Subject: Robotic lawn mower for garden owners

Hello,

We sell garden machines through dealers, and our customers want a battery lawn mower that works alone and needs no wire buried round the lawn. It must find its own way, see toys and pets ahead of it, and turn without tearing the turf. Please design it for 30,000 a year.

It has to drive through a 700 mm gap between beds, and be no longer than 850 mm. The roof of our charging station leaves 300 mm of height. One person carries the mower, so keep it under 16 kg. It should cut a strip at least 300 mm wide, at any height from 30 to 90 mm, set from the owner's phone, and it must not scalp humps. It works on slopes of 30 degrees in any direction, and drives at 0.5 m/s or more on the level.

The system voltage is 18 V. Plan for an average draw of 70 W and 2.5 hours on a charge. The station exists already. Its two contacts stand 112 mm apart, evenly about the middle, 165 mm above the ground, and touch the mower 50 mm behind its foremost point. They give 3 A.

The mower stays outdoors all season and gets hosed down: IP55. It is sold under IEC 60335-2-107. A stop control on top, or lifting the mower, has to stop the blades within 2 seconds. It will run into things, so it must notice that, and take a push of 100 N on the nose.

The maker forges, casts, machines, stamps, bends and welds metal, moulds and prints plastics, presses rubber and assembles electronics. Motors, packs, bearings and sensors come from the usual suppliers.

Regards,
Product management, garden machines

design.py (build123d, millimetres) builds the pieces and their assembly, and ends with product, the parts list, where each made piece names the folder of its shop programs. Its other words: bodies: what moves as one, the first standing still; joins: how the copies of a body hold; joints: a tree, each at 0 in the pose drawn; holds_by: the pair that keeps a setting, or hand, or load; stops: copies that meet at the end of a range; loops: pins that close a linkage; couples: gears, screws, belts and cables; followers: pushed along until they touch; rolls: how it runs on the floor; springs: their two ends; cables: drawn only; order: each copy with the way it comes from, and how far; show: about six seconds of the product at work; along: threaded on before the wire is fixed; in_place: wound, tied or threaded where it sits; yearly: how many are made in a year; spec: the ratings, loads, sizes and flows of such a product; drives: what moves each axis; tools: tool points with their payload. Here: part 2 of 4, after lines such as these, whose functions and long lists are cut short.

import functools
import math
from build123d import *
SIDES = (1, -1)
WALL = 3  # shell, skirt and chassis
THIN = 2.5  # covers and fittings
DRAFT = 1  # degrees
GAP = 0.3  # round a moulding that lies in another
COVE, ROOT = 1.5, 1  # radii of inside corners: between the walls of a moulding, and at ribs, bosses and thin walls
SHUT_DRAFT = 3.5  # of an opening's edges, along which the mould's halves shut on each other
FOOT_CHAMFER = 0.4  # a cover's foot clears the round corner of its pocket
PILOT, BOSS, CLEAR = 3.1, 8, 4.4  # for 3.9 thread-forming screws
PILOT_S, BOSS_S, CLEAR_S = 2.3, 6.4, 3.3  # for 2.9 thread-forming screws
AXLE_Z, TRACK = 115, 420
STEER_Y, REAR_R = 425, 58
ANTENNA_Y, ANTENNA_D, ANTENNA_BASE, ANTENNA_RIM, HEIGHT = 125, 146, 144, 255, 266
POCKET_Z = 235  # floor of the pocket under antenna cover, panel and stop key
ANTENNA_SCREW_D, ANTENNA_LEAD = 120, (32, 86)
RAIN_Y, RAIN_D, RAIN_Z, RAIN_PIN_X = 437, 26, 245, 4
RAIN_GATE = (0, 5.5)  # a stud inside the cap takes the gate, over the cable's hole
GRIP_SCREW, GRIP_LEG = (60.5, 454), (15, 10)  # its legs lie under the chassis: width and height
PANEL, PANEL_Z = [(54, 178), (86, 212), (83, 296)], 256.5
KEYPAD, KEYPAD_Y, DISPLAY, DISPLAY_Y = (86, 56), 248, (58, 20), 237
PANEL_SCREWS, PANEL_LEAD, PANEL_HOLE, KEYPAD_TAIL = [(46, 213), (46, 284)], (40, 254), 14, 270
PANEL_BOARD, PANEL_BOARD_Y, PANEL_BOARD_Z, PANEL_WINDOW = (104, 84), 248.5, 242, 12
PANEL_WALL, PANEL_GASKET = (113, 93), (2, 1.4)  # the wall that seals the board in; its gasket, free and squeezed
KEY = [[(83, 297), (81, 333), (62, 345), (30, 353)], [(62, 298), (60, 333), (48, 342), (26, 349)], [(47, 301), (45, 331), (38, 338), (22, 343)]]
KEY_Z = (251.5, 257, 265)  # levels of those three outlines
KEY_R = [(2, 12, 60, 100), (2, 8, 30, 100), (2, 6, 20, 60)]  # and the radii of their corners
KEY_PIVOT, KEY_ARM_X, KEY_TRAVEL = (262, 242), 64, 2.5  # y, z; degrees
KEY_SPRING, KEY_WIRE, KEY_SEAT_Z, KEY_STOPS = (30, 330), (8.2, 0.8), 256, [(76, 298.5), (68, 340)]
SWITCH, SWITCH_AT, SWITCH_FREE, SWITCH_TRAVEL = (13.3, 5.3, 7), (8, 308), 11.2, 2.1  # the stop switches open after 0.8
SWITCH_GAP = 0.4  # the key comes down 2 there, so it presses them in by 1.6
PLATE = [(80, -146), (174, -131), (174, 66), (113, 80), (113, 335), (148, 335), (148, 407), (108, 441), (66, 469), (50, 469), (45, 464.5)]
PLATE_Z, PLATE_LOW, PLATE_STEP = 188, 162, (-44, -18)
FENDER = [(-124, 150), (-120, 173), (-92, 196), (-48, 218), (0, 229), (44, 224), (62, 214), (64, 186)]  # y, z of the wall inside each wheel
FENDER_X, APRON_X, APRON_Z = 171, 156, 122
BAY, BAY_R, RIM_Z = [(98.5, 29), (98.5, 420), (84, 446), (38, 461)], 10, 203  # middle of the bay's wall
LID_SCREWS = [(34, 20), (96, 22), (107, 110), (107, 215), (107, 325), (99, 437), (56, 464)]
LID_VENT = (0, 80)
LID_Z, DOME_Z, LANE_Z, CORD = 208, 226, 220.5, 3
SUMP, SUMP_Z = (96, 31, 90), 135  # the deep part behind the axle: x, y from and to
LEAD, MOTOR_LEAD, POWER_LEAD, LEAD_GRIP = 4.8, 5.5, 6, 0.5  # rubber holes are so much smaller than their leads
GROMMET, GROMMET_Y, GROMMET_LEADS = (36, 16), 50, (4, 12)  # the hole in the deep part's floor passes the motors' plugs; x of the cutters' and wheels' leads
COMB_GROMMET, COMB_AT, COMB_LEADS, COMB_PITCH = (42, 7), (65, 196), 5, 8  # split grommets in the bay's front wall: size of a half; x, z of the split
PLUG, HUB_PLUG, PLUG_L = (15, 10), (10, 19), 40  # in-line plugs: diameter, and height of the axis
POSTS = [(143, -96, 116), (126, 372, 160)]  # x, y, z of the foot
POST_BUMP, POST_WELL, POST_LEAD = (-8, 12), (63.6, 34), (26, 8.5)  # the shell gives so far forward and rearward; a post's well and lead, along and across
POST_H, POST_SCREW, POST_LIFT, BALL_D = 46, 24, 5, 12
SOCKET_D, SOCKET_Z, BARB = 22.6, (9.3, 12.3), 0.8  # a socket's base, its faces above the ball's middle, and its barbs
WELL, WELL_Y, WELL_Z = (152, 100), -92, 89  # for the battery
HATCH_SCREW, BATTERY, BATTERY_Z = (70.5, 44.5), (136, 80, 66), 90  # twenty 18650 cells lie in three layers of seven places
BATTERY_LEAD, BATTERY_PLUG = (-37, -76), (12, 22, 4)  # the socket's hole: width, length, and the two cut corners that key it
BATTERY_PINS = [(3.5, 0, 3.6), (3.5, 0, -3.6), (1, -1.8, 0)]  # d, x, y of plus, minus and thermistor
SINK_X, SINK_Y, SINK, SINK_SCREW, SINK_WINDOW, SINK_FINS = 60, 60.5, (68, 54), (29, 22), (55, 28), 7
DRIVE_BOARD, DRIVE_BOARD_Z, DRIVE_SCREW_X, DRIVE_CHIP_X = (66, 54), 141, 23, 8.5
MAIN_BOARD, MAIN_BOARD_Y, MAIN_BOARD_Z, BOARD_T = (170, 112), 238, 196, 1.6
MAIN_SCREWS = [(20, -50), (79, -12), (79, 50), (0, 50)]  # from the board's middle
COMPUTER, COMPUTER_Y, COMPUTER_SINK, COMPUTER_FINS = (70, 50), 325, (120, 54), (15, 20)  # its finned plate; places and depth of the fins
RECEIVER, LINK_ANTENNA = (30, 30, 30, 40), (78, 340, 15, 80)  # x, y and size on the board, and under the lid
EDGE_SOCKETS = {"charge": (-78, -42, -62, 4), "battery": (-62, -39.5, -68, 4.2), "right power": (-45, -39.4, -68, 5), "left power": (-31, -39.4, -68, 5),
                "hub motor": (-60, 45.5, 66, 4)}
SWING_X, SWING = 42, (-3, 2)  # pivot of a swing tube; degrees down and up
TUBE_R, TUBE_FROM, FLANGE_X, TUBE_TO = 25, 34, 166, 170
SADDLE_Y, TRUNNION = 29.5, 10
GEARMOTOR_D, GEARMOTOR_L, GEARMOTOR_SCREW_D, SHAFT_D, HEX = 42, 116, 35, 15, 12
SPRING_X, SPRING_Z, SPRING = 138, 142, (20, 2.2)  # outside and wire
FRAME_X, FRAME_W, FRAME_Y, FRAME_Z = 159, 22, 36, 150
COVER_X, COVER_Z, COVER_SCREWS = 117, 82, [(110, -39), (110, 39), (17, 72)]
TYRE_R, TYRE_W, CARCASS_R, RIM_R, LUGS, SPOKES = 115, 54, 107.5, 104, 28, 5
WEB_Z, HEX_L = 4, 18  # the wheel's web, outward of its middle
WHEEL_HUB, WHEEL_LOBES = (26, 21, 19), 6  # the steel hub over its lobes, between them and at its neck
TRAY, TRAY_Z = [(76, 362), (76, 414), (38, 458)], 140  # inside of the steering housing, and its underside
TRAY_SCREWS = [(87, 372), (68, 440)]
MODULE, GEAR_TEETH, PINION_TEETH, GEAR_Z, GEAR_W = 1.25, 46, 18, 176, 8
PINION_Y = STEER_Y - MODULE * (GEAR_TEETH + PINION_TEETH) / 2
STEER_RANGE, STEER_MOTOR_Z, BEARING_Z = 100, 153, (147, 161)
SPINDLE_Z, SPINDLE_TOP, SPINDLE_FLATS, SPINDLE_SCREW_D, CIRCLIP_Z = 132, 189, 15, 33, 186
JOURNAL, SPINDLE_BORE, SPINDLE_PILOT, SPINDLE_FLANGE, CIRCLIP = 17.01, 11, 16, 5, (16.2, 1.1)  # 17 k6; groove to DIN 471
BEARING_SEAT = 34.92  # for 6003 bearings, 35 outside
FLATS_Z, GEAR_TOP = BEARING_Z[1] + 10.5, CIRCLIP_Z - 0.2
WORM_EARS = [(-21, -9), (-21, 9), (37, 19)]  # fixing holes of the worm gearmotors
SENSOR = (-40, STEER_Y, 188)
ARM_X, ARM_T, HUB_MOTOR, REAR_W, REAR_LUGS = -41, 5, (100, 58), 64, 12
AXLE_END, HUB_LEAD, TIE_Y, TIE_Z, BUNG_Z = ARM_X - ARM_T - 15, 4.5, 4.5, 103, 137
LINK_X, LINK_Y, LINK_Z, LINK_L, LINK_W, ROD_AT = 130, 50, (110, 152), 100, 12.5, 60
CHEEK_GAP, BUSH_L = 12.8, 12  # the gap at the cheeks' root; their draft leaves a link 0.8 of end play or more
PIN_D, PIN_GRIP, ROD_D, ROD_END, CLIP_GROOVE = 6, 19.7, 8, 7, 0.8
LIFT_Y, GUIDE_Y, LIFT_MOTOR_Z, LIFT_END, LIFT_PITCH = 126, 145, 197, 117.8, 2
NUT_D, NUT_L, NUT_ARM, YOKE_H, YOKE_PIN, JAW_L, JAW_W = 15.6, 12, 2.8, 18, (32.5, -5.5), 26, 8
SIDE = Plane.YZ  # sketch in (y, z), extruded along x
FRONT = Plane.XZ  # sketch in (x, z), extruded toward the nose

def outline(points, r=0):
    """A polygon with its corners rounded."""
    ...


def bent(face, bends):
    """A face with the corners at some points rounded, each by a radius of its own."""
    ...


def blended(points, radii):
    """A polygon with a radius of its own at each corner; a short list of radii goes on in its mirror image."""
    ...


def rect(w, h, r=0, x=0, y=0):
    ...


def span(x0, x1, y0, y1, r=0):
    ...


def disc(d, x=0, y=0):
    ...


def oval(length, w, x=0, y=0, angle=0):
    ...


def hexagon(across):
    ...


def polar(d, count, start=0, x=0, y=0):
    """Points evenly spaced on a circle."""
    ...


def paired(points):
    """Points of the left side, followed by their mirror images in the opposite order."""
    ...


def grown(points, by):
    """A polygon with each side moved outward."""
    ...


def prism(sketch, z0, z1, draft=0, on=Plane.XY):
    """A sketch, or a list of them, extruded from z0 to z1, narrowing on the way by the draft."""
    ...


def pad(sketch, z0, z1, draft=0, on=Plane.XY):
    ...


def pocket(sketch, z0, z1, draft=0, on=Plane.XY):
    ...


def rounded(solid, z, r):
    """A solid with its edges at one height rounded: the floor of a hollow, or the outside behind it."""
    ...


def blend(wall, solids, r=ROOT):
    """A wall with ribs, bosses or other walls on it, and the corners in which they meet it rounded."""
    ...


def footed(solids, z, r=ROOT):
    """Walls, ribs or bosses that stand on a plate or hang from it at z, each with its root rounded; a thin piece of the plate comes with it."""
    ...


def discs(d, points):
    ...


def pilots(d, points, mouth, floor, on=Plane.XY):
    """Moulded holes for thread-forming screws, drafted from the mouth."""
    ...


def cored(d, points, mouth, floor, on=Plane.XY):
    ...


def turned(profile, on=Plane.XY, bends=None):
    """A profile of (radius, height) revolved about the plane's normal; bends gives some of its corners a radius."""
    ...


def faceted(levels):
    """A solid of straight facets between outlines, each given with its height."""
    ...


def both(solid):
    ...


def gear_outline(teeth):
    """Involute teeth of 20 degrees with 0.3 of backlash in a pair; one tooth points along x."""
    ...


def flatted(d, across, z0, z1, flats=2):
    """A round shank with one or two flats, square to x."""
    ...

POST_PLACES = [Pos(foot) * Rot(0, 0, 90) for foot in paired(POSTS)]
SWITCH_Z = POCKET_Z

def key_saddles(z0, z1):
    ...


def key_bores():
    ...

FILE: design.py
def make_antenna_cover():
    r, base, screws = ANTENNA_D / 2, ANTENNA_BASE / 2, polar(ANTENNA_SCREW_D, 3, -90)
    with BuildPart() as part:
        with BuildSketch(Plane.XZ):
            with BuildLine():
                Polyline((58, HEIGHT - 4), (58.4, HEIGHT - 5), (60, HEIGHT - 4.6), (r - 1.4, HEIGHT - 8.4), (r, HEIGHT - 9.4), (r, ANTENNA_RIM),
                         (base + 0.3, ANTENNA_RIM), (base, POCKET_Z + FOOT_CHAMFER), (base - FOOT_CHAMFER, POCKET_Z), (base - 1.8, POCKET_Z),
                         (base - 2.2, HEIGHT - 9.8), (53, HEIGHT - 5.8))
                TangentArc((0, HEIGHT - THIN), (53, HEIGHT - 5.8), tangent=(1, 0))
                Line((0, HEIGHT - THIN), (0, HEIGHT))
                RadiusArc((0, HEIGHT), (58, HEIGHT - 4), 430)
            make_face()
            fillet(vertices().sort_by_distance((base - 2.2, HEIGHT - 9.8))[0], COVE)
        revolve(axis=Axis.Z)
        pad(discs(BOSS + 0.6, screws), HEIGHT - 6.3, POCKET_Z, DRAFT)
        fillet(part.edges(Select.NEW), 0.6)
        cored(PILOT, screws, POCKET_Z, POCKET_Z + 22)
    return part.part


def make_antenna():
    with BuildPart() as part:
        Cylinder(36, 3, align=(Align.CENTER, Align.CENTER, Align.MIN))
        pad(rect(48, 48, 4), 3, 11)
        pad(rect(36, 36, 4), 11, 17)
    return part.part


def panel_top(wall):
    return prism(outline(paired([(90, 225), (90, PANEL_Z - 6.3 - wall), (58, PANEL_Z - wall)])), -310, -170, on=FRONT)


def panel_openings():
    """Round the antenna cover, and in the rear wall, which is the upper stop of the key's arms."""
    y0, arm_top = PANEL[-1][1], KEY_PIVOT[1] + 2.5
    return [prism(disc(ANTENNA_D + 2 * GAP + 3, 0, ANTENNA_Y), POCKET_Z - 1, PANEL_Z + 1, SHUT_DRAFT),
            prism(span(-KEY_ARM_X - 5, KEY_ARM_X + 5, y0 - 5, y0 + 2), POCKET_Z, arm_top, SHUT_DRAFT)]


def make_panel():
    skin = prism(outline(paired(PANEL), 5), POCKET_Z + 0.2, PANEL_Z + 1, DRAFT) & panel_top(0)
    with BuildPart() as part:
        add(skin)
        room = prism(outline(grown(paired(PANEL), -2.2), 2.8), POCKET_Z, PANEL_Z + 1, DRAFT) & panel_top(THIN)
        add(room.fillet(ROOT, [edge for edge in room.edges() if edge.bounding_box().min.Z > POCKET_Z + 1]), mode=Mode.SUBTRACT)
        add(panel_openings(), mode=Mode.SUBTRACT)
        # an unbroken wall round the board stands on the gasket
        wall = prism(rect(*PANEL_WALL, 3, 0, PANEL_BOARD_Y), PANEL_Z - 1, POCKET_Z + PANEL_GASKET[1], 0.6) - prism(
            rect(PANEL_WALL[0] - 4, PANEL_WALL[1] - 4, 2, 0, PANEL_BOARD_Y), POCKET_Z, PANEL_Z, 0.6)
        roots = footed([wall, *prism(discs(BOSS_S + 0.4, paired(PANEL_SCREWS)), PANEL_Z - 1, PANEL_BOARD_Z + BOARD_T, DRAFT)], PANEL_Z - THIN)
        add([root & skin for root in roots])
        cored(PILOT_S, paired(PANEL_SCREWS), PANEL_BOARD_Z + BOARD_T, PANEL_Z - THIN)
        add(Compound(key_saddles(PANEL_Z - 1, KEY_PIVOT[1])) & panel_top(1))
        add(key_bores(), mode=Mode.SUBTRACT)
        pocket(rect(KEYPAD[0] + 0.6, KEYPAD[1] + 0.6, 8.3, 0, KEYPAD_Y), PANEL_Z - 0.8, PANEL_Z + 1)
        pocket([rect(DISPLAY[0] + 1, DISPLAY[1] + 1, 1, 0, DISPLAY_Y), oval(14, 2.4, 0, KEYPAD_TAIL)], PANEL_Z - 4, PANEL_Z)
    return part.part


def make_panel_gasket():
    with BuildPart() as part:
        pad(rect(PANEL_WALL[0] + 3, PANEL_WALL[1] + 3, 4), 0, PANEL_GASKET[0])
        pocket(rect(PANEL_WALL[0] - 7, PANEL_WALL[1] - 7, 2), 0, PANEL_GASKET[0])
    return part.part


def make_panel_grommet():
    """Moulded onto the panel's loom, whose branches meet in it; it snaps into the pocket's floor from below."""
    r = PANEL_HOLE / 2
    with BuildPart() as part:
        pad(rect(22, 26, 4), -WALL, -WALL - 5.4)
        add(turned([(0, -WALL), (r + 0.9, -WALL), (r + 0.9, 0), (r + 1.3, 0), (r - 0.5, 2), (0, 2)]))
    return part.part


def make_keypad():
    """Membrane with a window and four domed keys; its adhesive seals the bezel's window and slot."""
    with BuildPart() as part:
        pad(rect(*KEYPAD, 8, 0, KEYPAD_Y), PANEL_Z - 0.8, PANEL_Z)
        pad([disc(11, x, KEYPAD_Y + 15) for x in (-28.5, -9.5, 9.5, 28.5)], PANEL_Z, PANEL_Z + 0.4, 45)
    return part.part


def make_display():
    with BuildPart() as part:
        pad(rect(*DISPLAY, 1, 0, DISPLAY_Y), PANEL_BOARD_Z + BOARD_T, PANEL_Z - 1.5)
    return part.part


def make_panel_board():
    with BuildPart() as part:
        pad(rect(*PANEL_BOARD, 3), 0, BOARD_T)
        pocket([disc(3.2, x, y - PANEL_BOARD_Y) for x, y in paired(PANEL_SCREWS)], 0, BOARD_T)
        pocket(disc(PANEL_WINDOW, PANEL_LEAD[0], PANEL_LEAD[1] - PANEL_BOARD_Y), 0, BOARD_T)
    return part.part


def key_cap(levels):
    """A solid between the key's outlines, each given with its number (a fraction lies between two), how far it is moved in, and its height."""
    plan = lambda k: [(x + (u - x) * (k % 1), y + (v - y) * (k % 1)) for (x, y), (u, v) in zip(KEY[int(k)], KEY[math.ceil(k)])]
    return Solid.make_loft([(Pos(0, 0, z) * blended(grown(paired(plan(k)), -by), KEY_R[int(k)])).outer_wire() for k, by, z in levels], ruled=True)


def make_stop_key():
    pivot_y, pivot_z = KEY_PIVOT
    with BuildPart() as part:
        add(key_cap([(0, 0, pivot_z), (0, 0.3, KEY_Z[0]), (1, 0, KEY_Z[1]), (2, -0.3, KEY_Z[2] - 0.5), (2, 1.2, KEY_Z[2])]))
        shoulder = [(0, 2.6, KEY_Z[0] - 3.2), (0.02, 2.6, KEY_Z[0] - 2.4), (0.06, 2.6, KEY_Z[0] - 1.7)]  # its inside corner is eased
        room = key_cap([(0, 2.2, pivot_z - 1), *shoulder, (1, 2.1, KEY_Z[1] - 2.2), (2, 1.8, KEY_Z[2] - THIN)])
        add(rounded(room, KEY_Z[2] - THIN, 0.6), mode=Mode.SUBTRACT)
        for s in SIDES:
            arm = span(s * (KEY_ARM_X - 2), s * (KEY_ARM_X + 2), pivot_y, KEY[0][0][1] + 2)
            pad(arm, pivot_z, pivot_z + 2.5)
            pad(arm, pivot_z, pivot_z - 2.5)
        add(both(prism(disc(5, pivot_y, pivot_z), KEY_ARM_X - 6, KEY_ARM_X + 6, on=SIDE)))
        # spring seats, and the rib that presses both switches
        pad(discs(12, paired([KEY_SPRING])), KEY_Z[2] - 2, KEY_SEAT_Z, 2)
        fillet(part.edges(Select.NEW), ROOT)
        pad(discs(6, paired([KEY_SPRING])), KEY_SEAT_Z, KEY_SEAT_Z - 4, 5)
        pocket(discs(3, paired([KEY_SPRING])), KEY_SEAT_Z - 5, KEY_Z[2] - THIN, DRAFT)
        add(footed([prism(oval(2 * SWITCH_AT[0] + 8, 3.2, 0, SWITCH_AT[1]), KEY_Z[2] - 2, SWITCH_Z + SWITCH_FREE + SWITCH_GAP, DRAFT)], KEY_Z[2] - THIN))
    return part.part


def make_switch_case():
    with BuildPart() as part:
        pad(rect(*SWITCH[:2], 0.5), 0, SWITCH[2])
        pocket(disc(3.5), 4 - SWITCH_TRAVEL, 5)
        pocket(disc(2.5), 5, SWITCH[2])
    return part.part


def make_switch_plunger():
    with BuildPart() as part:
        add(turned([(0, 4), (1.7, 4), (1.7, 5), (1.2, 5), (1.2, SWITCH_FREE - 0.6), (0.6, SWITCH_FREE), (0, SWITCH_FREE)]))
    return part.part


def make_rain_sensor():
    r, pins = RAIN_D / 2, [(s * RAIN_PIN_X, 0) for s in SIDES]
    with BuildPart() as part:
        add(turned([(0, 7), (r - 1, 7), (r - 0.2, 6), (r, 0), (r - 2.3, 0), (r - 2.5, 4.2), (0, 4.2)]))
        pocket(oval(20, 12), 7, 6, 45)
        pad(discs(6, pins), 4.5, 0.5, 2)
        pad(disc(2.8, *RAIN_GATE), 4.5, 0, 2)
        pocket(discs(3.1, pins), 0, 8)
    return part.part


def on_hooks(profile):
    """A profile of (radius, height), as wide as a barb, at each of a socket's four hooks."""
    solid = prism(outline(profile), -4, 4, on=FRONT) & prism(rect(30, 6), SOCKET_Z[1], -7, 3)
    return [Rot(0, 0, 90 * k) * solid for k in range(4)]


def socket_windows():
    """Through these the mould forms the barbs' upper faces."""
    r = BALL_D / 2
    return on_hooks([(r - 1, -3), (r - BARB, -3), (r + 0.3, -1.1), (r + 0.45, SOCKET_Z[1]), (r - 1.8, SOCKET_Z[1])])


def make_socket():
    """Four hooks snap over a post's ball and hold it with about 100 N; the ball bears on the head of the socket's screw."""
    r = BALL_D / 2
    with BuildPart() as part:
        pad(disc(SOCKET_D), *SOCKET_Z, DRAFT)
        add([Rot(0, 0, 90 * k) * prism(span(r, r + 3.6, -3.6, 3.6), SOCKET_Z[0], -6, 0.6) for k in range(4)])
        add(on_hooks([(r - BARB, -3), (r - BARB, -3.6), (r + 0.1, -6), (r + 1, -6), (r + 1, -1.1), (r + 0.3, -1.1)]))
        add(socket_windows(), mode=Mode.SUBTRACT)
        pocket(disc(CLEAR), *SOCKET_Z)
    return part.part

# ---------------------------------------------------------------- chassis

UNDER = PLATE_Z - WALL
HATCH_SCREWS = [(s * HATCH_SCREW[0], WELL_Y + t * HATCH_SCREW[1]) for s in SIDES for t in SIDES]
SINK_SCREWS = [(s * SINK_SCREW[0], t * SINK_SCREW[1]) for s in SIDES for t in SIDES]
SINK_PLACES = [*(Pos(s * SINK_X, SINK_Y, SUMP_Z - WALL) for s in SIDES), Pos(0, COMPUTER_Y, UNDER)]  # left drive, right drive, computer
SINK_TOP = DRIVE_BOARD_Z - SUMP_Z + WALL
GUIDE_PINS = [(0, GUIDE_Y), *paired([(YOKE_PIN[0], LIFT_Y + YOKE_PIN[1])])]  # of the lift nut, and of the yoke
FRAME_SCREWS = [(s * FRAME_X, t * FRAME_Y) for s in SIDES for t in SIDES]
MAIN_HOLES = paired(MAIN_SCREWS)
HATCH_Z = WELL_Z - 2  # its gasket of 3 is squeezed to 2


def tube_top(x, degrees, side=1):
    """Height of a swing tube's top (or underside) at x, when it is swung so far."""
    a = math.radians(degrees)
    return AXLE_Z + (x - SWING_X) * math.tan(a) + side * TUBE_R / math.cos(a)


def plate_profile(down=0):
    """The plate's upper face along the mower, or a line below it."""
    return [(-170, PLATE_LOW - down), (PLATE_STEP[0] + 0.4 * down, PLATE_LOW - down), (PLATE_STEP[1] + 0.4 * down, PLATE_Z - down), (490, PLATE_Z - down)]


def bay(by):
    return outline(grown(paired(BAY), by), BAY_R + by)


def tray(by):
    return outline(grown(paired(TRAY), by), 10 + by)


def cheeks(y, z0, z1, back):
    """Two cheeks and a web that hold a pair of links; the web stands on the side that back names."""
    inner = CHEEK_GAP / 2
    plan = paired([(inner, back * 9.6), (inner, -back * 10), (inner + 3.6, -back * 10), (inner + 3.6, back * 13)])
    return prism([Pos(s * LINK_X, y) * outline(plan, ROOT) for s in SIDES], z0, z1, 0.5)


def pin_holes(y, reach=15):
    return [prism(disc(PIN_D + 0.1, y, z), s * (LINK_X - 15), s * (LINK_X + reach), on=SIDE) for s in SIDES for z in LINK_Z]


def fender(s):
    """The wall inside a wheel: an arch above the plate, and an apron behind the well of the front post."""
    (y0, _), (y1, _), x = FENDER[0], FENDER[-1], s * FENDER_X
    above = prism(outline([*FENDER[1:], *plate_profile(1)[2:0:-1], (y0 + 2, PLATE_LOW - 1)]), -200, 200, on=SIDE)
    return [prism(span(x - 1.7, x + 1.7, y0 - 5, y1 + 5), PLATE_LOW - 1, 235, 0.6) & above,
            prism(span(s * (APRON_X - 1.5), s * (APRON_X + 1.5), POSTS[0][1] + POST_WELL[0] / 2 + 1, PLATE_STEP[0] - 4), PLATE_LOW - 1, APRON_Z, 0.6)]


def keyed(by):
    """The outline of the battery's socket, grown; two cut corners let it go in one way only."""
    w, h, cut = BATTERY_PLUG[0] / 2, BATTERY_PLUG[1] / 2, BATTERY_PLUG[2]
    return outline(grown([(-w, -h), (w - cut, -h), (w, cut - h), (w, h - cut), (w - cut, h), (-w, h)], by), 1)


def tub_plate():
    """The stepped plate before it is cut to its outline; each bend is one wall rounder outside than inside."""
    top, under = plate_profile(), plate_profile(WALL)
    return prism(bent(outline(top + under[::-1]), {top[1]: WALL, under[1]: 2 * WALL, top[2]: 2 * WALL, under[2]: WALL}), -200, 200, on=SIDE)


def make_tub():
    under_plate = prism(outline([*plate_profile(1), (490, 0), (-170, 0)]), -200, 200, on=SIDE)
    sump = lambda by: span(-SUMP[0] - by, SUMP[0] + by, SUMP[1] - by, SUMP[2] + by, 8 + by)
    towers = [(x, y, AXLE_Z) for x, y in paired(COVER_SCREWS[:2])] + [(x, y, FRAME_Z) for x, y in FRAME_SCREWS] + [(x, y, WELL_Z) for x, y in HATCH_SCREWS]
    tower_walls = [prism(disc(BOSS + 3, x, y), PLATE_Z, z, 0.8) & under_plate for x, y, z in towers]
    studs = [(x, LIFT_Y + y, LIFT_MOTOR_Z) for x, y in WORM_EARS] + [(x, MAIN_BOARD_Y + y, MAIN_BOARD_Z) for x, y in MAIN_HOLES]
    wells = [(place, (PLATE_LOW if place.position.Y < 0 else PLATE_Z) - place.position.Z) for place in POST_PLACES]
    post_screws, springs = paired([(POST_SCREW, 0)]), paired([(SPRING_X, 0)])
    battery_well = prism(rect(WELL[0] + 1.6, WELL[1] + 1.6, 5.6, 0, WELL_Y), PLATE_LOW + 4, WELL_Z, 0.6) - prism(rect(WELL[0] - 4, WELL[1] - 4, 5.4, 0, WELL_Y),
        WELL_Z - 1,
        PLATE_LOW + 5, 0.6)
    battery_ribs = [prism(rect(3, WELL[1] - 3, 0, x, WELL_Y), PLATE_LOW - 1, WELL_Z + 25, 0.6) - prism(rect(10, BATTERY[1] + 2.8, 0, x, WELL_Y), WELL_Z,
        BATTERY_Z + BATTERY[2], 0.6) for x in (-25, 25)]
    battery_ribs += [prism(rect(WELL[0] - 3, 3, 0, 0, WELL_Y + y), PLATE_LOW - 1, WELL_Z + 25, 0.6) - prism(rect(BATTERY[0] + 2.8, 10, 0, 0, WELL_Y + y), WELL_Z,
        PLATE_LOW, 0.6) for y in (-15, 15)]
    notches = prism([rect(COMB_GROMMET[0], 8, 0, s * COMB_AT[0], BAY[0][1]) for s in SIDES], RIM_Z + 1, COMB_AT[1] - COMB_GROMMET[1] + GAP, 0.6)
    grip_rib = outline([(x + s * 1.5, y) for (x, y), s in zip(2 * [TRAY_SCREWS[1]] + 2 * [LID_SCREWS[-1]], (-1, 1, 1, -1))])
    gusset = prism(outline([(LINK_Y - 11, PLATE_Z), (LINK_Y - 11, 138), (20, 152), (-17, 178), (-17, PLATE_Z)]), 0, 200, on=SIDE)
    gusset &= prism(rect(3, 120, 0, LINK_X - 6, 10), UNDER + 1, 135, 0.5)
    with BuildPart() as part:
        # the plate with what crosses its step: fenders, saddle wall of the swing tubes, screw towers and battery well
        saddle = prism(span(-100, 100, -SADDLE_Y - 2, -SADDLE_Y + 2), PLATE_Z, AXLE_Z, 0.6) & under_plate
        add(blend(tub_plate(), [saddle, battery_well & under_plate], 1.2))
        add([*(fender(s)[0] for s in SIDES), *tower_walls[:8]])
        fillet(part.edges(Select.NEW), ROOT)
        add(battery_ribs)
        fillet(part.edges(Select.NEW), ROOT)
        add(tower_walls[8:] + prism(discs(6.4, HATCH_SCREWS), WELL_Z + 1, HATCH_Z, DRAFT))
        # above the plate: the bay's wall, bosses for grip, lid, board, lift drive and steering housing, and a rib that backs the housing's gasket
        add(footed([prism(bay(1.5), PLATE_Z - 1, RIM_Z, DRAFT) - prism(bay(-1.2), RIM_Z + 1, PLATE_Z - 2, DRAFT)], PLATE_Z, 1.2))
        add(notches, mode=Mode.SUBTRACT)
        add(footed([*prism(discs(BOSS + 0.4, paired([GRIP_SCREW])), PLATE_Z - 1, UNDER + 15, DRAFT), *both(prism(grip_rib, PLATE_Z - 1, UNDER + 14.5, 0.6)),
                    *prism(discs(BOSS + 0.4, paired(LID_SCREWS)), PLATE_Z - 1, RIM_Z, DRAFT),
                    *prism(discs(BOSS + 0.4, paired(TRAY_SCREWS)), PLATE_Z - 1, UNDER + 15.5, DRAFT),
                    prism(span(-BAY[0][0], BAY[0][0], TRAY[0][1] - 3.8, TRAY[0][1] - 1.2), PLATE_Z - 1, UNDER + 15.5, DRAFT),
                    *(prism(disc(BOSS_S + 0.3, x, y), PLATE_Z - 1, z, DRAFT) for x, y, z in studs),
                    prism(disc(23.4, 0, LIFT_Y), PLATE_Z - 1, PLATE_Z + 5.5, 2),
                    *prism(discs(11.4, GUIDE_PINS), PLATE_Z - 1, LIFT_MOTOR_Z - 0.6, 2)], PLATE_Z))
        # below it: the bay's deep part, link cheeks, spring pegs, bump stops, and the wells of the shell posts with their aprons
        add(footed([rounded(prism(sump(WALL), UNDER + 1, SUMP_Z - WALL, 0.6), SUMP_Z - WALL, COVE + WALL)], UNDER, COVE))
        add(footed([*(blend(cheek, [rib], COVE) for cheek, rib in zip(cheeks(LINK_Y, UNDER + 1, LINK_Z[0] - 9, -1), both(gusset))),
                    *prism([rect(3.6, 20, 0, s * FRAME_X, 0) for s in SIDES], UNDER + 1, tube_top(FRAME_X + 1.1, SWING[1]), DRAFT)], UNDER))
        add(footed(prism(discs(SPRING[0] - 2 * SPRING[1] - 1.1, springs), UNDER + 1, UNDER - 7, 3), UNDER, 0.6))
        for place, depth in wells:
            cup = rounded(prism(rect(POST_WELL[0] + 5.8, POST_WELL[1] + 5.8, 11), depth - 2, -WALL, DRAFT), -WALL, ROOT + WALL)
            add([place * solid for solid in footed([cup], depth - WALL, COVE) + footed(prism(discs(BOSS, post_screws), -2, -13.5, 2), -WALL)])
        add([fender(s)[1] for s in SIDES])
        add([*prism([span(s * 28, s * 86, SADDLE_Y - 0.9, SADDLE_Y + 2.1) for s in SIDES], SUMP_Z + 2, AXLE_Z, 0.6),
             *footed(prism(discs(BOSS + 0.6, paired(COVER_SCREWS[2:])), SUMP_Z - 2, AXLE_Z, DRAFT), SUMP_Z - WALL)])
        # outline, hollows and windows
        add(prism(outline(paired(PLATE), 6), 50, 250), mode=Mode.INTERSECT)
        add([rounded(prism(sump(0), PLATE_Z + 2, SUMP_Z, 0.6), SUMP_Z, COVE), prism(tray(0), UNDER - 1, PLATE_Z + 2),
             *(place * rounded(prism(rect(*POST_WELL, 8), depth + 1, 0, DRAFT), 0, ROOT) for place, depth in wells),
             *(rounded(prism(disc(BOSS - 1.6, x, y), PLATE_Z + 1, z + 16, 0.8), z + 16, ROOT) for x, y, z in towers),
             *(rounded(core, UNDER - 4.5, ROOT) for core in prism(discs(10, springs), PLATE_Z, UNDER - 4.5, 3)),
             *prism([disc(TRUNNION + 0.3, s * SWING_X, AXLE_Z) for s in SIDES], -SADDLE_Y - 4, SADDLE_Y + 4, on=FRONT),
             prism(disc(18, 0, LIFT_Y), PLATE_Z, PLATE_Z + 6)], mode=Mode.SUBTRACT)
        # blind bosses for the heat sinks, which also set the squeeze of their gaskets
        bosses = prism(discs(BOSS_S, SINK_SCREWS), 1, -1, DRAFT) + footed(prism(discs(BOSS_S, SINK_SCREWS), 2, 7.8, DRAFT), WALL)
        add([place * boss for place in SINK_PLACES for boss in bosses])
        # holes
        add([*pin_holes(LINK_Y),
             *(hole for p in towers for hole in pilots(PILOT, [p], p[2] - 2, p[2] + 13.5)),
             *(hole for p in studs for hole in pilots(PILOT_S, [p], p[2], p[2] - 8.6)),
             *pilots(PILOT, paired(COVER_SCREWS[2:]), AXLE_Z, SUMP_Z - WALL),
             *pilots(PILOT, paired([*TRAY_SCREWS, GRIP_SCREW]), UNDER, UNDER + 13),
             *pilots(PILOT, paired(LID_SCREWS), RIM_Z, PLATE_Z),
             *(place * hole for place, _ in wells for hole in [*pilots(PILOT, post_screws, 0, -11), *prism([disc(16), disc(4, -27, 11.5)], 1, -5)]),  # a drain beside each post
             *(place * hole for place in SINK_PLACES for hole in [prism(rect(*SINK_WINDOW, 4), -1, 4), *pilots(PILOT_S, SINK_SCREWS, -1, 6.3)]),
             prism(oval(*GROMMET, 0, GROMMET_Y), SUMP_Z - 4, SUMP_Z + 1), prism(Pos(BATTERY_LEAD) * keyed(0), PLATE_LOW - 4, PLATE_LOW + 1),
             prism(disc(11.5, 0, LIFT_Y), UNDER - 1, PLATE_Z + 1), *prism(discs(6.1, GUIDE_PINS), UNDER, UNDER + 8)], mode=Mode.SUBTRACT)
    return part.part


def make_lid():
    dome = lambda by: outline(grown(paired([(BAY[0][0], 91), *BAY[1:]]), -5 - by), 16 - by)
    groove = RIM_Z + 0.77 * CORD
    with BuildPart() as part:
        pad(bay(4), RIM_Z, LID_Z, 2)
        pad(bay(4), RIM_Z, RIM_Z - 2.5, 2)
        pad([outline(polar(12.6, 8, 22.5, x, y), 3) for x, y in paired(LID_SCREWS)], RIM_Z, RIM_Z + WALL)
        add(rounded(prism(dome(0), LID_Z - 1, DOME_Z, 10), DOME_Z, COVE + THIN))
        fillet(part.edges(Select.NEW), COVE)
        add(rounded(prism(bay(-4), RIM_Z - 3, LID_Z - WALL, 2), LID_Z - WALL, ROOT), mode=Mode.SUBTRACT)
        add(rounded(prism(dome(THIN), LID_Z - 4, DOME_Z - THIN, 9), DOME_Z - THIN, COVE), mode=Mode.SUBTRACT)
        add(rounded(prism(bay(2.05), RIM_Z - 3, groove, 2) - prism(bay(-1.85), groove + 1, RIM_Z - 4, 2), groove, 0.6), mode=Mode.SUBTRACT)
        pocket(discs(CLEAR, paired(LID_SCREWS)), RIM_Z - 1, LID_Z)
        pocket(disc(5, *LID_VENT), RIM_Z, LID_Z + 1)
    return part.part


def make_lid_seal():
    with BuildPart() as part:
        path = bay(0).outer_wire()
        sweep(Plane(path @ 0, z_dir=path % 0) * disc(CORD), path)
    return part.part


def make_grommet():
    """One half of the floor grommet. The motors' plugs go through the open hole first; then the two halves close round the leads."""
    around = lambda by: oval(GROMMET[0] + 2 * by, GROMMET[1] + 2 * by)
    with BuildPart() as part:
        pad(around(3), 0, 2.5, 20)
        pad(around(0.4), -WALL, 0)
        pad(around(0.8), -WALL, -5.5, 27)
        pocket(discs(MOTOR_LEAD - LEAD_GRIP, paired([(x, 0) for x in GROMMET_LEADS])), -6, 3)
        pocket(span(-30, 30, -20, 0), -6, 3)
    return part.part


def comb_lead(k):
    """x of the lead in a bay grommet's groove k, from its middle."""
    return COMB_PITCH * (k - (COMB_LEADS - 1) / 2)


def make_bay_grommet():
    """One half, below its split face. The leads are laid in its grooves, and the lid presses the other half onto them; its flanges embrace the wall."""
    length, height = COMB_GROMMET
    with BuildPart() as part:
        pad(rect(length + 5, 9, 1), 0, -4.2, 2)
        pocket([rect(6, 2.5, 0, s * (length / 2 + 3.2), 0) for s in SIDES], -5, 0)
        pad(rect(length + 0.4, 2.7), -4, -height)
        pocket([disc(LEAD - LEAD_GRIP, comb_lead(k), 0) for k in range(COMB_LEADS)], -5, 5, on=FRONT)
    return part.part


def make_battery_socket():
    """Snaps into the roof of the well from below; the pack plugs onto its shroud as it is pushed home. The leads leave its head sideways."""
    with BuildPart() as part:
        pad(keyed(3), -5, -WALL)
        pad(keyed(-0.05), -WALL, 0)
        pad(keyed(0.4), 0, 2, 20)
        pad(keyed(-0.5), 2, 10)
        pad(keyed(-1), -15, -5)
        pocket(keyed(-2), -15, -4)
        pocket(keyed(-1.2), -4, 2)
        pocket(keyed(-1.9), 2, 8)
    return part.part


def make_plug(d, axis):
    """A mated pair along x, in its clip."""
    r, h = d / 2, PLUG_L / 2
    half = [(0, h), (0.48 * r, h), (0.6 * r, h - 7), (r - 1, h - 8), (r - 1, 6), (r, 6)]
    with BuildPart() as part:
        add(turned(half + [(x, -z) for x, z in half[::-1]], Plane((0, 0, axis), z_dir=(1, 0, 0))))
        pad(rect(20, 14, 2), 0, 1.5)
        pad(rect(8, 0.6 * d), 1.5, axis)
    return part.part


def hatch_drains():
    """Gaps in the lip beside the screws, so that no water stands on the gasket."""
    return prism([rect(6, 9, 0, s * (HATCH_SCREW[0] - 6), WELL_Y + t * (WELL[1] / 2 + 4)) for s in SIDES for t in SIDES], HATCH_Z + 17, HATCH_Z + 1, SHUT_DRAFT)

def make_hatch():
    """The plate under the battery, with a shallow groove round its middle field; the deep lip round the well keeps its edges on the gasket."""
    w, h = WELL[0] + 4.8, WELL[1] + 4.8
    with BuildPart() as part:
        add(rounded(prism(rect(w + 5.6, h + 5.6, 9.9, 0, WELL_Y), HATCH_Z + 16, HATCH_Z - WALL, DRAFT), HATCH_Z - WALL, ROOT + THIN))
        add(rounded(prism(rect(w + 0.8, h + 0.8, 7.5, 0, WELL_Y), HATCH_Z + 17, HATCH_Z, DRAFT), HATCH_Z, ROOT), mode=Mode.SUBTRACT)
        add(prism(rect(w - 31, h - 23, 10, 0, WELL_Y), HATCH_Z - WALL, HATCH_Z - WALL + 0.7) - prism(rect(w - 36, h - 28, 7.5, 0, WELL_Y), HATCH_Z - 4, HATCH_Z),
            mode=Mode.SUBTRACT)
        add(hatch_drains(), mode=Mode.SUBTRACT)
        pocket(discs(CLEAR, HATCH_SCREWS), HATCH_Z - 4, HATCH_Z + 1)
    return part.part


def make_hatch_gasket():
    with BuildPart() as part:
        pad(rect(WELL[0] + 3, WELL[1] + 3, 6.2), 0, 3)
        pocket(rect(WELL[0] - 4, WELL[1] - 4, 3), 0, 3)
    return part.part


def make_battery_pad():
    with BuildPart() as part:
        pad(rect(60, 40, 6), 0, 4)
    return part.part


def make_battery():
    inlet = Plane((BATTERY_LEAD[0], BATTERY_LEAD[1] - WELL_Y, BATTERY[2]))
    with BuildPart() as part:
        Box(*BATTERY, align=(Align.CENTER, Align.CENTER, Align.MIN))
        fillet(part.edges().filter_by(Axis.Z), 9)
        chamfer(part.faces().sort_by(Axis.Z)[-1].edges(), 1.5)
        pocket(keyed(0), 0, -10, 4, inlet)
        pad(keyed(-2.2), -10, 0, 2, inlet)
        pocket([disc(*pin) for pin in BATTERY_PINS], 0, -9, on=inlet)
    return part.part


def sink_holes():
    """The tapped holes for the board on a sink: x, y, mouth and depth."""
    return [(s * DRIVE_SCREW_X, 0, SINK_TOP, 7.5) for s in SIDES]


def finned_plate(size, places, depth, holes):
    """Fins outside the chassis, left out where the screws are; inside, bosses for a board and pads under its hot chips."""
    fins = [x for k in range(places) if abs(abs(x := 7.5 * (k - (places - 1) / 2)) - SINK_SCREW[0]) > 5]
    with BuildPart() as part:
        pad(rect(*size, 5), -1, -4, 3)
        pad([oval(size[1] - 6, 3.6, x, 0, 90) for x in fins], -3, -4 - depth, 3)
        pocket(discs(CLEAR_S + 0.3, SINK_SCREWS), -4, -1, 2)
        pad([disc(7.6, s * DRIVE_SCREW_X, 0) for s in SIDES], -2, SINK_TOP, 3)
        pad([oval(24, 7, s * DRIVE_CHIP_X, 0, 90) for s in SIDES], -2, SINK_TOP - 0.8, 3)
        for x, y, z, deep in sink_holes() * holes:
            pocket(disc(3, x, y), z, z - deep)
            pocket(disc(2.5, x, y), z, z - deep - 1.5)
    return part.part


def make_heat_sink(holes=True):
    with BuildPart() as part:
        add(finned_plate(SINK, SINK_FINS, 9, holes))
    return part.part


def make_computer_sink(holes=True):
    """0.033 square metres in the outside air: 6 W warm it by 30 K."""
    with BuildPart() as part:
        add(finned_plate(COMPUTER_SINK, *COMPUTER_FINS, holes))
    return part.part


def make_sink_gasket():
    with BuildPart() as part:
        pad(rect(SINK_WINDOW[0] + 8, SINK_WINDOW[1] + 8, 8), 0, 1.5)
        pocket(rect(*SINK_WINDOW, 4), 0, 1.5)
    return part.part


def make_thermal_pad():
    with BuildPart() as part:
        pad(rect(2 * DRIVE_CHIP_X + 8, 22), 0, 1)
    return part.part


def make_drive_board():
    with BuildPart() as part:
        pad(rect(*DRIVE_BOARD, 3), 0, BOARD_T)
        pocket([disc(3.2, s * DRIVE_SCREW_X, 0) for s in SIDES], 0, BOARD_T)
    return part.part


def make_main_board():
    """With holes for its screws, and for the pegs of the flat sockets."""
    power, hub = [EDGE_SOCKETS[f"{side} power"] for side in ("right", "left")], EDGE_SOCKETS["hub motor"]
    pegs = [(x, y - 10) for x, y, *_ in power] + [(hub[0] + s * 3.85, hub[1] + 5.8) for s in SIDES]
    with BuildPart() as part:
        pad(rect(*MAIN_BOARD, 4), 0, BOARD_T)
        pocket([*discs(3.2, MAIN_HOLES), *discs(3, pegs)], 0, BOARD_T)
    return part.part


def make_computer():
    """The vision computer: its processor faces the sink; above are a shield and two sockets."""
    with BuildPart() as part:
        pad(rect(*COMPUTER, 2), 0, BOARD_T)
        pad(rect(34, 36, 1), BOARD_T, 6)
        pad([rect(18, 5, 0, 8, -22), rect(9, 12, 0, 30.5, -12)], BOARD_T, BOARD_T + 8)
        pocket([disc(3.2, s * DRIVE_SCREW_X, 0) for s in SIDES], 0, BOARD_T)
    return part.part


def make_receiver():
    """The leads of both antennas plug into coaxial sockets on the module itself."""
    with BuildPart() as part:
        pad(rect(*RECEIVER[2:], 1), 0, 1.6)
        pad(rect(22, 22, 1, 0, 2), 1.6, 4.4)
        pad([disc(6, 11.5, -13), disc(3, 11.5, 17)], 1.6, 8)
    return part.part


def make_link_antenna():
    with BuildPart() as part:
        pad(rect(*LINK_ANTENNA[2:], 2), -0.4, 0)
    return part.part


def make_home_switch():
    with BuildPart() as part:
        pad(rect(14, 8, 1), 0, 4)
    return part.part


def make_post_base():
    """Foot of a shell post, with the track in which the slider runs against its centring springs; x is along the mower."""
    track = lambda d: oval(POST_BUMP[1] - POST_BUMP[0] + d, d, sum(POST_BUMP) / 2)
    with BuildPart() as part:
        pad(oval(2 * POST_SCREW + 12, 26), 0, WALL)
        pad(oval(39, 17), WALL, 9)
        pocket(track(12.1), WALL, 6.1)
        pocket(track(8.2), 6.1, 9)
        pocket([disc(CLEAR, s * POST_SCREW, 0) for s in SIDES], 0, WALL)
    return part.part


def make_post_slider():
    """Runs fore and aft in the foot, and guides the plunger inside its bellows."""
    folds = [(11.5 - 2 * (k % 2), 12 + 2 * k) for k in range(9)]
    with BuildPart() as part:
        add(turned([(0, WALL), (6, WALL), (6, 6), (4, 6), (4, 9.3), (10, 9.3), *folds, (7, 31), (0, 31)]))
        pocket(disc(14.2), 12, 15 + POST_LIFT)
        pocket(disc(8.2), 12, 32)
    return part.part


def make_post_plunger():
    with BuildPart() as part:
        pad(disc(14), 12, 15)
        pad(disc(8), 15, POST_H)
        with Locations((0, 0, POST_H)):
            Sphere(BALL_D / 2)
    return part.part


# ---------------------------------------------------------------- front drives; a swing tube's origin is on the axle, in the mower's middle

GEARMOTOR_SCREWS = polar(GEARMOTOR_SCREW_D, 4, 45)
HEX_X = TRACK / 2 + WEB_Z - HEX_L
FRAME_FLOOR = tube_top(FRAME_X + FRAME_W / 2 - 0.6, SWING[0], -1)


def tube_bore():
    return turned([(0, TUBE_FROM - 1), (GEARMOTOR_D / 2 + 1.35, TUBE_FROM - 1), (GEARMOTOR_D / 2 + 0.1, FLANGE_X), (0, FLANGE_X)], SIDE)


def flange_holes():
    """The gearmotor's pilot and its screws."""
    return prism([disc(22.1), *discs(4.5, GEARMOTOR_SCREWS)], FLANGE_X, TUBE_TO + 1, on=SIDE)


def trunnion_core(s):
    return prism(disc(5.8, SWING_X, 0), -s * (SADDLE_Y + 26), -s * (TUBE_R + 0.3), 0.6, on=FRONT)


def make_swing_tube():
    with BuildPart() as part:
        pad(disc(2 * TUBE_R), TUBE_FROM, TUBE_TO, on=SIDE)
        pad(disc(29), TUBE_TO, TUBE_TO + 7, 2, on=SIDE)
        for s in SIDES:
            add(turned([(0, 20), (6.9, 20), (6.7, SADDLE_Y - 2.2), (TRUNNION / 2, SADDLE_Y - 2.2), (TRUNNION / 2 - 0.1, SADDLE_Y + 4), (0, SADDLE_Y + 4)],
                       Plane((SWING_X, 0, 0), z_dir=(0, s, 0))))
            add(trunnion_core(s), mode=Mode.SUBTRACT)
        pad(disc(SPRING[0] + 1.5, SPRING_X, 0), 20, SPRING_Z - AXLE_Z, 2)
        pad(disc(SPRING[0] - 2 * SPRING[1] - 0.6, SPRING_X, 0), SPRING_Z - AXLE_Z, SPRING_Z - AXLE_Z + 5, 6)
        pocket(disc(11, SPRING_X, 0), SPRING_Z - AXLE_Z + 5, TUBE_R - 0.5, 2)
        add(tube_bore(), mode=Mode.SUBTRACT)
        pocket(disc(24), TUBE_TO + 8, TUBE_TO + 1, on=SIDE)
        add(flange_holes(), mode=Mode.SUBTRACT)
        pocket(discs(7.6, GEARMOTOR_SCREWS), TUBE_TO + 8, TUBE_TO, on=SIDE)
    return part.part


def make_tube_cap():
    """The motor's maker threads it onto the lead before he crimps the plug on."""
    r, bore = GEARMOTOR_D / 2 + 1.8, (MOTOR_LEAD - LEAD_GRIP) / 2
    with BuildPart() as part:
        add(turned([(bore, -3), (TUBE_R - 1, -3), (TUBE_R - 0.5, 0), (r, 0), (r, 6), (r - 1, 7.5), (r - 3.3, 7.5), (r - 3.3, 0), (5, 0), (4.5, 5), (bore, 5)]))
    return part.part


def make_gearmotor_case():
    """Planetary gearbox, brushless motor and Hall cap; the flange is at z = 0."""
    r = GEARMOTOR_D / 2
    with BuildPart() as part:
        add(turned([(SHAFT_D / 2 + 0.05, 3), (11, 3), (11, 0), (r, 0), (r, -50), (r - 1, -50), (r - 1, -54), (r - 0.2, -54), (r - 0.2, 12 - GEARMOTOR_L),
                    (r - 2, 12 - GEARMOTOR_L), (r - 2, -GEARMOTOR_L),
                    (0, -GEARMOTOR_L), (0, -20.1), (SHAFT_D / 2 + 0.05, -20.1)]))
        pocket(disc(20.2), -12.1, -7.9)
        pocket(discs(4, GEARMOTOR_SCREWS), 0, -10)
    return part.part


def make_gearmotor_shaft():
    end = HEX_X + HEX_L - FLANGE_X
    with BuildPart() as part:
        pad(disc(SHAFT_D), -20, end - HEX_L)
        pad(disc(20), -12, -8)
        pad(hexagon(HEX), end - HEX_L, end)
        pocket(disc(6), end, end - 16)
    return part.part


def frame_room():
    return prism(rect(3 * FRAME_W, 2 * TUBE_R + 1.4), FRAME_Z + 1, FRAME_FLOOR, 0.5)


def make_guide_frame():
    """Guides a swing tube fore and aft, and is its lower stop."""
    with BuildPart() as part:
        pad(rect(FRAME_W, 2 * TUBE_R + 8.4), FRAME_Z - 1, FRAME_FLOOR - 3.5, 0.5)
        pad(rect(FRAME_W - 8, 2 * FRAME_Y + 12, 5), FRAME_Z, FRAME_Z - WALL)
        pad(rect(FRAME_W, 2 * TUBE_R + 8.4), FRAME_Z - 1, FRAME_Z)
        add(frame_room(), mode=Mode.SUBTRACT)
        pocket(rect(FRAME_W - 10, 38, 1), FRAME_FLOOR - 5, FRAME_FLOOR + 1, DRAFT)
        pocket([disc(CLEAR, 0, s * FRAME_Y) for s in SIDES], FRAME_Z - 4, FRAME_Z + 1)
    return part.part


def trough(by):
    corners = paired([(SADDLE_Y + 1.8 - by, AXLE_Z + by), (SADDLE_Y + 0.8 - by, COVER_Z + 8 + 0.4 * by), (SADDLE_Y - 7 - 0.4 * by, COVER_Z + by)])
    return bent(outline(corners), dict.fromkeys(corners[1:-1], 2 * WALL - by))


def axle_cover_ends():
    return prism(rect(2 * COVER_X, 80), AXLE_Z, COVER_Z - 1, SHUT_DRAFT)


def axle_cover_room():
    """The trough, the half bearings of the swing tubes, and the slot for the motor leads."""
    return [prism(trough(WALL), -COVER_X - 3, COVER_X + 3, on=SIDE) & axle_cover_ends(),
            *prism([disc(TRUNNION + 0.3, s * SWING_X, AXLE_Z) for s in SIDES], -100, 100, on=FRONT),
            prism(outline(paired([(11, -17), (17, 64)]), 9), AXLE_Z + 1.5, COVER_Z - 1, SHUT_DRAFT)]


def make_axle_cover():
    tail_x, tail_y = COVER_SCREWS[2]
    with BuildPart() as part:
        add(prism(trough(0), -COVER_X - 2, COVER_X + 2, on=SIDE) & axle_cover_ends())
        pad([span(x - 6.5, x + 6.5, math.copysign(SADDLE_Y, y), y + math.copysign(6.5, y), 4) for x, y in paired(COVER_SCREWS)], AXLE_Z, AXLE_Z - WALL)
        for s in SIDES:  # ribs under the tail
            add(prism(outline([(SADDLE_Y - 1, AXLE_Z - 1), (tail_y - 6, AXLE_Z - 1), (tail_y - 6, AXLE_Z - 5), (SADDLE_Y - 1, COVER_Z + 10)]), -30, 30,
                      on=SIDE) & prism(rect(2.8, 90, 0, s * (tail_x + 3), 50), AXLE_Z, COVER_Z, DRAFT))
        for room in axle_cover_room():
            add(room, mode=Mode.SUBTRACT)
        pocket(discs(CLEAR, paired(COVER_SCREWS)), AXLE_Z - 4, AXLE_Z + 1)
    return part.part


def lobes():
    """The outline of a wheel's steel hub."""
    tip, root = WHEEL_HUB[:2]
    return outline([p for pair in zip(polar(tip + 2, WHEEL_LOBES), polar(root - 1, WHEEL_LOBES, 180 / WHEEL_LOBES)) for p in pair], 2)


def wheel_hub_blank():
    return prism(lobes(), WEB_Z - HEX_L, WEB_Z).fuse(prism(disc(WHEEL_HUB[2]), WEB_Z, WEB_Z + WALL))


def make_wheel_hub():
    """Moulded into the wheel. The screw clamps it between washer and shoulder, steel on steel; at 8 N m its lobes press the plastic with 2 MPa."""
    with BuildPart() as part:
        add(wheel_hub_blank())
        pocket(hexagon(HEX + 0.08), WEB_Z - HEX_L, WEB_Z + WALL)
    return part.part


def make_wheel():
    """Boss, web and rim about z, the outer side up; the bead in the rim holds the cover."""
    h, r, web, boss = TYRE_W / 2, RIM_R, WEB_Z + WALL, WHEEL_HUB[0] / 2 + 2.6
    with BuildPart() as part:
        add(turned([(0, web), (r - 3.6, web), (r - 3.4, 17), (r - 2.55, 17), (r - 2.45, 22.4), (r - 3, 22.4), (r - 3, 24), (r - 2.4, h), (r - 0.4, h), (r, WEB_Z),
                    (r - 0.5, -h), (r - 2.6, -h), (r - 3.2, WEB_Z), (boss + 0.3, WEB_Z), (boss, WEB_Z - HEX_L), (0, WEB_Z - HEX_L)]))
        add([Rot(0, 0, 180 * k / SPOKES) * prism(span(boss - 2, r - 1.6, -1.2, 1.2), WEB_Z + 1, WEB_Z - HEX_L, DRAFT) for k in range(2 * SPOKES)])
        add(turned([(50, WEB_Z + 1), (52.4, WEB_Z + 1), (52, WEB_Z - HEX_L + 1), (50.4, WEB_Z - HEX_L + 1)]))
        add(wheel_hub_blank(), mode=Mode.SUBTRACT)
    return part.part


def lug(radius, tip, z, length, turn):
    """A stud or bar that stands on a tread."""
    on = Plane((0, 0, z), x_dir=(0, 1, 0), z_dir=(1, 0, 0))
    return Rot(0, 0, turn) * prism(rect(9, length, 3.4), radius - 1, tip, 13, on)


def tyre_lugs():
    """Turn, level and length of each lug: studs on the outer edge, bars and inner studs in turn between them."""
    step = 360 / LUGS
    return [lug for k in range(LUGS) for lug in ((k * step, 19, 11), ((k + 0.5) * step, *((-3, 26), (-18, 12))[k % 2]))]


def make_tyre():
    h = TYRE_W / 2
    with BuildPart() as part:
        add(turned([(RIM_R - 0.4, h), (CARCASS_R - 0.8, h), (CARCASS_R, h - 1.5), (CARCASS_R, 1.5 - h), (CARCASS_R - 0.8, -h), (RIM_R - 0.5, -h), (RIM_R, WEB_Z)]))
        add([lug(CARCASS_R, TYRE_R, z, length, turn) for turn, z, length in tyre_lugs()])
    return part.part


def make_wheel_cover():
    """A shallow cone with a faceted star on it; each of the star's five arms has a hollow, with a spoke standing in it."""
    h, r, floor = TYRE_W / 2, RIM_R - 3.1, 17
    kite = lambda *points: [*points, *((x, -y) for x, y in points[::-1])]
    mouth, bottom = kite((17, 4.5), (60, 28), (96, 15)), kite((20, 3.5), (60, 10), (86, 7.5))
    foot, crest = kite((22, 2.2), (58, 7.5), (83, 5)), kite((25, 1), (58, 2.4), (80, 1.6))
    star = lambda tip, valley: [p for points in zip(*(polar(2 * at, SPOKES, 180 + turn) for at, turn in ((tip, -12), (tip, 12), (valley, 180 / SPOKES)))) for p in points]
    round_wheel = lambda solid: [Rot(0, 0, 180 + 360 * k / SPOKES) * solid for k in range(SPOKES)]
    with BuildPart() as part:
        add(turned([(0, h + 3), (10, h + 3), (10.4, h + 2.3), (11.4, h + 2.3), (11.8, h + 3), (r - 1.1, h), (r - 0.1, h - 1), (r, 22.3), (r + 0.5, 22.3), (r + 0.5, 20.5),
                    (r - 0.2, floor),
                    (r - 1.8, floor), (r - 2.1, h - 2.2), (12, h + 0.6), (0, h + 0.6)], bends={(r - 2.1, h - 2.2): 0.6}))
        add(faceted([(star(r - 2, r - 2), h - 0.4), (star(88, 68), h + 1.8)]) - prism(disc(100), h - 1, h + 1))
        back = faceted([(grown(bottom, 1.3), floor - 2), (grown(mouth, 0.7), h + 1.9)]) & turned([(0, 10), (r - 3, 10), (r - 3, h - 1), (0, h + 2.2)])
        add(round_wheel(back))
        fillet([edge for edge in part.edges(Select.NEW) if edge.center().Z < h + 0.7], 0.6)
        add(round_wheel(rounded(faceted([(bottom, floor), (mouth, h + 4)]), floor, 0.8)), mode=Mode.SUBTRACT)
        add(round_wheel(blend(prism(outline(bottom), floor - 1, floor), [faceted([(foot, floor - 0.5), (crest, floor + 5)])], 0.6)))
        core = faceted([(kite((34, 2), (58, 5.6), (80, 3.6)), floor - 2.5), (kite((36, 0.7), (58, 1.4), (78, 0.8)), floor + 2.8)])
        add(round_wheel(rounded(core, floor + 2.8, 0.8)), mode=Mode.SUBTRACT)
        pocket(span(r - 0.05, r + 1, -20, 20), floor, h)  # a gap in the bead keeps the gate's scar off the rim
    return part.part


# ---------------------------------------------------------------- rear steering; spindle, arm and gear lie about the steering axis

SPINDLE_SCREWS = polar(SPINDLE_SCREW_D, 3, 0)


def make_steering_housing(bored=True):
    top, floor, (low, high) = UNDER - 1, TRAY_Z + WALL, BEARING_Z
    on = Plane((0, STEER_Y, 0))
    with BuildPart() as part:
        add(blend(prism(tray(5.5), top, top - WALL), [rounded(prism(tray(WALL), top - 1, TRAY_Z, DRAFT), TRAY_Z, COVE + WALL)], ROOT))
        pad([outline(polar(15, 8, 22.5, x, y), 4) for x, y in paired(TRAY_SCREWS)], top, top - WALL)
        pad(discs(BOSS, paired(TRAY_SCREWS)), top, UNDER)
        add(rounded(prism(tray(0), top + 1, floor, DRAFT), floor, COVE), mode=Mode.SUBTRACT)
        add(prism(tray(-4), TRAY_Z, TRAY_Z + 0.6) - prism(tray(-6), TRAY_Z, floor), mode=Mode.SUBTRACT)
        # bearing tower with the seal's seat, and a shoulder between the two bearings
        add(footed([prism(disc(42.8), floor - 1, high + 10, DRAFT, on)], floor, COVE))
        pocket(disc(31), TRAY_Z, high + 11, on=on)
        add(turned([(0, TRAY_Z), (19.1, TRAY_Z), (18.56, TRAY_Z + 0.6), (18.48, TRAY_Z + 5.8), (17.8, TRAY_Z + 5.8), (16.6, low + 10), (0, low + 10)], on),
            mode=Mode.SUBTRACT)
        add(turned([(0, high), (16.6, high), (17.7, high + 10), (0, high + 10)], on), mode=Mode.SUBTRACT)
        if bored:  # the mouths of the moulded cones remain as lead-ins
            pocket(disc(BEARING_SEAT), low, low + 10, on=on)
            pocket(disc(BEARING_SEAT), high, high + 10, on=on)
        # stops that guard the lead against twisting off, motor bosses and the sensor's post
        add([on * Rot(0, 0, 90 + s * (STEER_RANGE + 17)) * prism(span(19.5, 28, -2.2, 2.2), floor - 1, GEAR_Z - 1, DRAFT) for s in SIDES])
        ears = [(x, PINION_Y + y) for x, y in WORM_EARS]
        add(footed(prism(discs(BOSS_S + 0.3, ears), floor - 1, STEER_MOTOR_Z, DRAFT), floor))
        cored(PILOT_S, ears, STEER_MOTOR_Z, floor)
        pad(disc(BOSS_S + 1, *SENSOR[:2]), floor - 1, SENSOR[2], 0.6)
        pad(span(SENSOR[0] - 9, SENSOR[0] - 2, STEER_Y - 1.3, STEER_Y + 1.3), floor - 1, SENSOR[2] + 1.5, 0.6)
        pocket(disc(BOSS_S + 1.4, *SENSOR[:2]), SENSOR[2] + 2, SENSOR[2], 2)
        cored(PILOT_S, [SENSOR], SENSOR[2], SENSOR[2] - 10)
        pocket(disc(4.4, *SENSOR[:2]), TRAY_Z, SENSOR[2] - 12.5, 0.6)
        pocket(discs(CLEAR, paired(TRAY_SCREWS)), top - 4, UNDER + 1)
    return part.part


def make_steering_gasket():
    with BuildPart() as part:
        pad(tray(4), 0, 1.5)
        pocket(tray(0), 0, 1.5)
    return part.part


def spindle_profile():
    """Radius and height from the pilot to the top; the journals take two 6003 bearings."""
    z, top, pilot = SPINDLE_Z, SPINDLE_Z + SPINDLE_FLANGE, SPINDLE_PILOT / 2 - 0.05
    return [(pilot - 0.5, z - 3), (pilot, z - 2.5), (pilot, z), (21.5, z), (22, z + 0.5), (22, top - 0.5), (21.5, top), (10, top), (10, BEARING_Z[0] - 0.5),
            (9.5, BEARING_Z[0]), (JOURNAL / 2, BEARING_Z[0]), (JOURNAL / 2, SPINDLE_TOP - 0.8), (JOURNAL / 2 - 0.8, SPINDLE_TOP)]


def make_spindle():
    r, profile = SPINDLE_BORE / 2, spindle_profile()
    with BuildPart() as part:
        add(turned([(r + 1, profile[0][1]), *profile, (r + 1, SPINDLE_TOP), (r, SPINDLE_TOP - 1), (r, profile[0][1] + 1)]))
        add(Pos(0, 0, CIRCLIP_Z) * make_ring(CIRCLIP[0], JOURNAL + 1, CIRCLIP[1]), mode=Mode.SUBTRACT)
        pocket([span(s * SPINDLE_FLATS / 2, s * 10, -10, 10) for s in SIDES], FLATS_Z, SPINDLE_TOP)
        with Locations(Plane.XY.offset(SPINDLE_Z + SPINDLE_FLANGE)), Locations(*SPINDLE_SCREWS):
            CounterSinkHole(2.25, 4.6, SPINDLE_FLANGE, 90)
    return part.part


def make_wheel_arm(machined=True):
    """A ribbed leg with the axle's eye, and a crown that lies under the spindle's flange."""
    x0, x1, top = ARM_X - ARM_T, 23, SPINDLE_Z
    leg = outline(paired([(6, REAR_R - 15), (15, REAR_R - 6), (24, top - 18), (24, top + 1.6)]), 3)
    with BuildPart() as part:
        pad(leg, x0, ARM_X, 2, on=SIDE)
        sections = [SIDE.offset(x) * rect(w, z1 - z0, 2.8, 0, (z0 + z1) / 2) for x, w, z0,
                    z1 in ((ARM_X - 1, 47.5, top - 6.6, top + 1.3), (x1, 44, top - 5.7, top + 0.3))]
        loft(sections, ruled=True)
        for s in SIDES:
            pad(outline([(s * 10.5, REAR_R + 6), (s * 14.5, REAR_R + 6), (s * 22.6, top - 18), (s * 22.6, top - 5), (s * 18.6, top - 5), (s * 18.6, top - 18)]),
                ARM_X - 1, ARM_X + 7, 3, on=SIDE)
            add(Solid.make_loft([(SIDE.offset(x) * rect(w, h, 0, s * 20, top - 4 - h / 2)).outer_wire() for x, w, h in ((ARM_X - 1, 4.6, 12), (-6, 2.6, 2.6))],
                                ruled=True))
        add(Pos(0, 0, REAR_R) * (prism(disc(10.7), x0 - 0.1, ARM_X + 0.1, 3, on=SIDE) & prism(rect(8.7, 14), x0 - 0.1, ARM_X + 0.1, 3, on=SIDE)), mode=Mode.SUBTRACT)
        pocket([disc(4.4, s * TIE_Y, TIE_Z) for s in SIDES], x0 - 0.1, ARM_X + 0.1, 3, on=SIDE)
        if machined:
            pocket(rect(120, 60), top, top + 3)
            pocket([disc(SPINDLE_PILOT), *discs(4, SPINDLE_SCREWS)], top, top - 7)
    return part.part


def make_cable_tie():
    """Through two holes of the arm and round the hub motor's lead, which it keeps off the tyre."""
    x0, x1, y = ARM_X - ARM_T, ARM_X + HUB_LEAD + 0.2, TIE_Y - 1.3
    with BuildPart() as part:
        pad(span(x0 - 1, x1 + 1, -y - 1, y + 1, 1), TIE_Z - 1.25, TIE_Z + 1.25)
        pocket(span(x0, x1, -y, y), TIE_Z - 1.25, TIE_Z + 1.25)
        pad(span(x0 - 4, x0 - 1, -2.2, 2.2), TIE_Z - 2.2, TIE_Z + 2.2)
    return part.part


def gear_bore():
    """Drafted from below; its two flats drive the spindle."""
    low = BEARING_Z[1] + 10
    flats = prism(rect(SPINDLE_FLATS + 0.5, 30), low, CIRCLIP_Z, 0.6)
    return prism(disc(JOURNAL + 0.5), low, CIRCLIP_Z, 0.6) & flats.fuse(prism(rect(30, 30), low, FLATS_Z + GAP))


def make_gear():
    top = GEAR_Z + GEAR_W
    with BuildPart() as part:
        pad(gear_outline(GEAR_TEETH), GEAR_Z, top)
        add(turned([(11.6, GEAR_Z), (24.2, GEAR_Z), (24, top - WALL), (11.8, top - WALL)]), mode=Mode.SUBTRACT)
        add(turned([(0, BEARING_Z[1] + 10), (11.2, BEARING_Z[1] + 10), (11.8, top - WALL), (11.8, top), (11.6, GEAR_TOP), (0, GEAR_TOP)]))
        add(turned([(14.2, top), (15.9, top), (15.8, top + 1.2), (14.3, top + 1.2)]))  # centres the ring magnet
        pad(span(-4, 4, 24.3, 26.8), GEAR_Z, GEAR_Z - 4, 2)  # meets the stops in the housing
        add(gear_bore(), mode=Mode.SUBTRACT)
    return part.part


def make_pinion():
    """The shaft's flat drives it; retaining compound holds it on."""
    with BuildPart() as part:
        pad(gear_outline(PINION_TEETH), -0.5, GEAR_W + 0.5)
        add(flatted(8.06, 7.06, -1, 10, 1), mode=Mode.SUBTRACT)
    return part.part
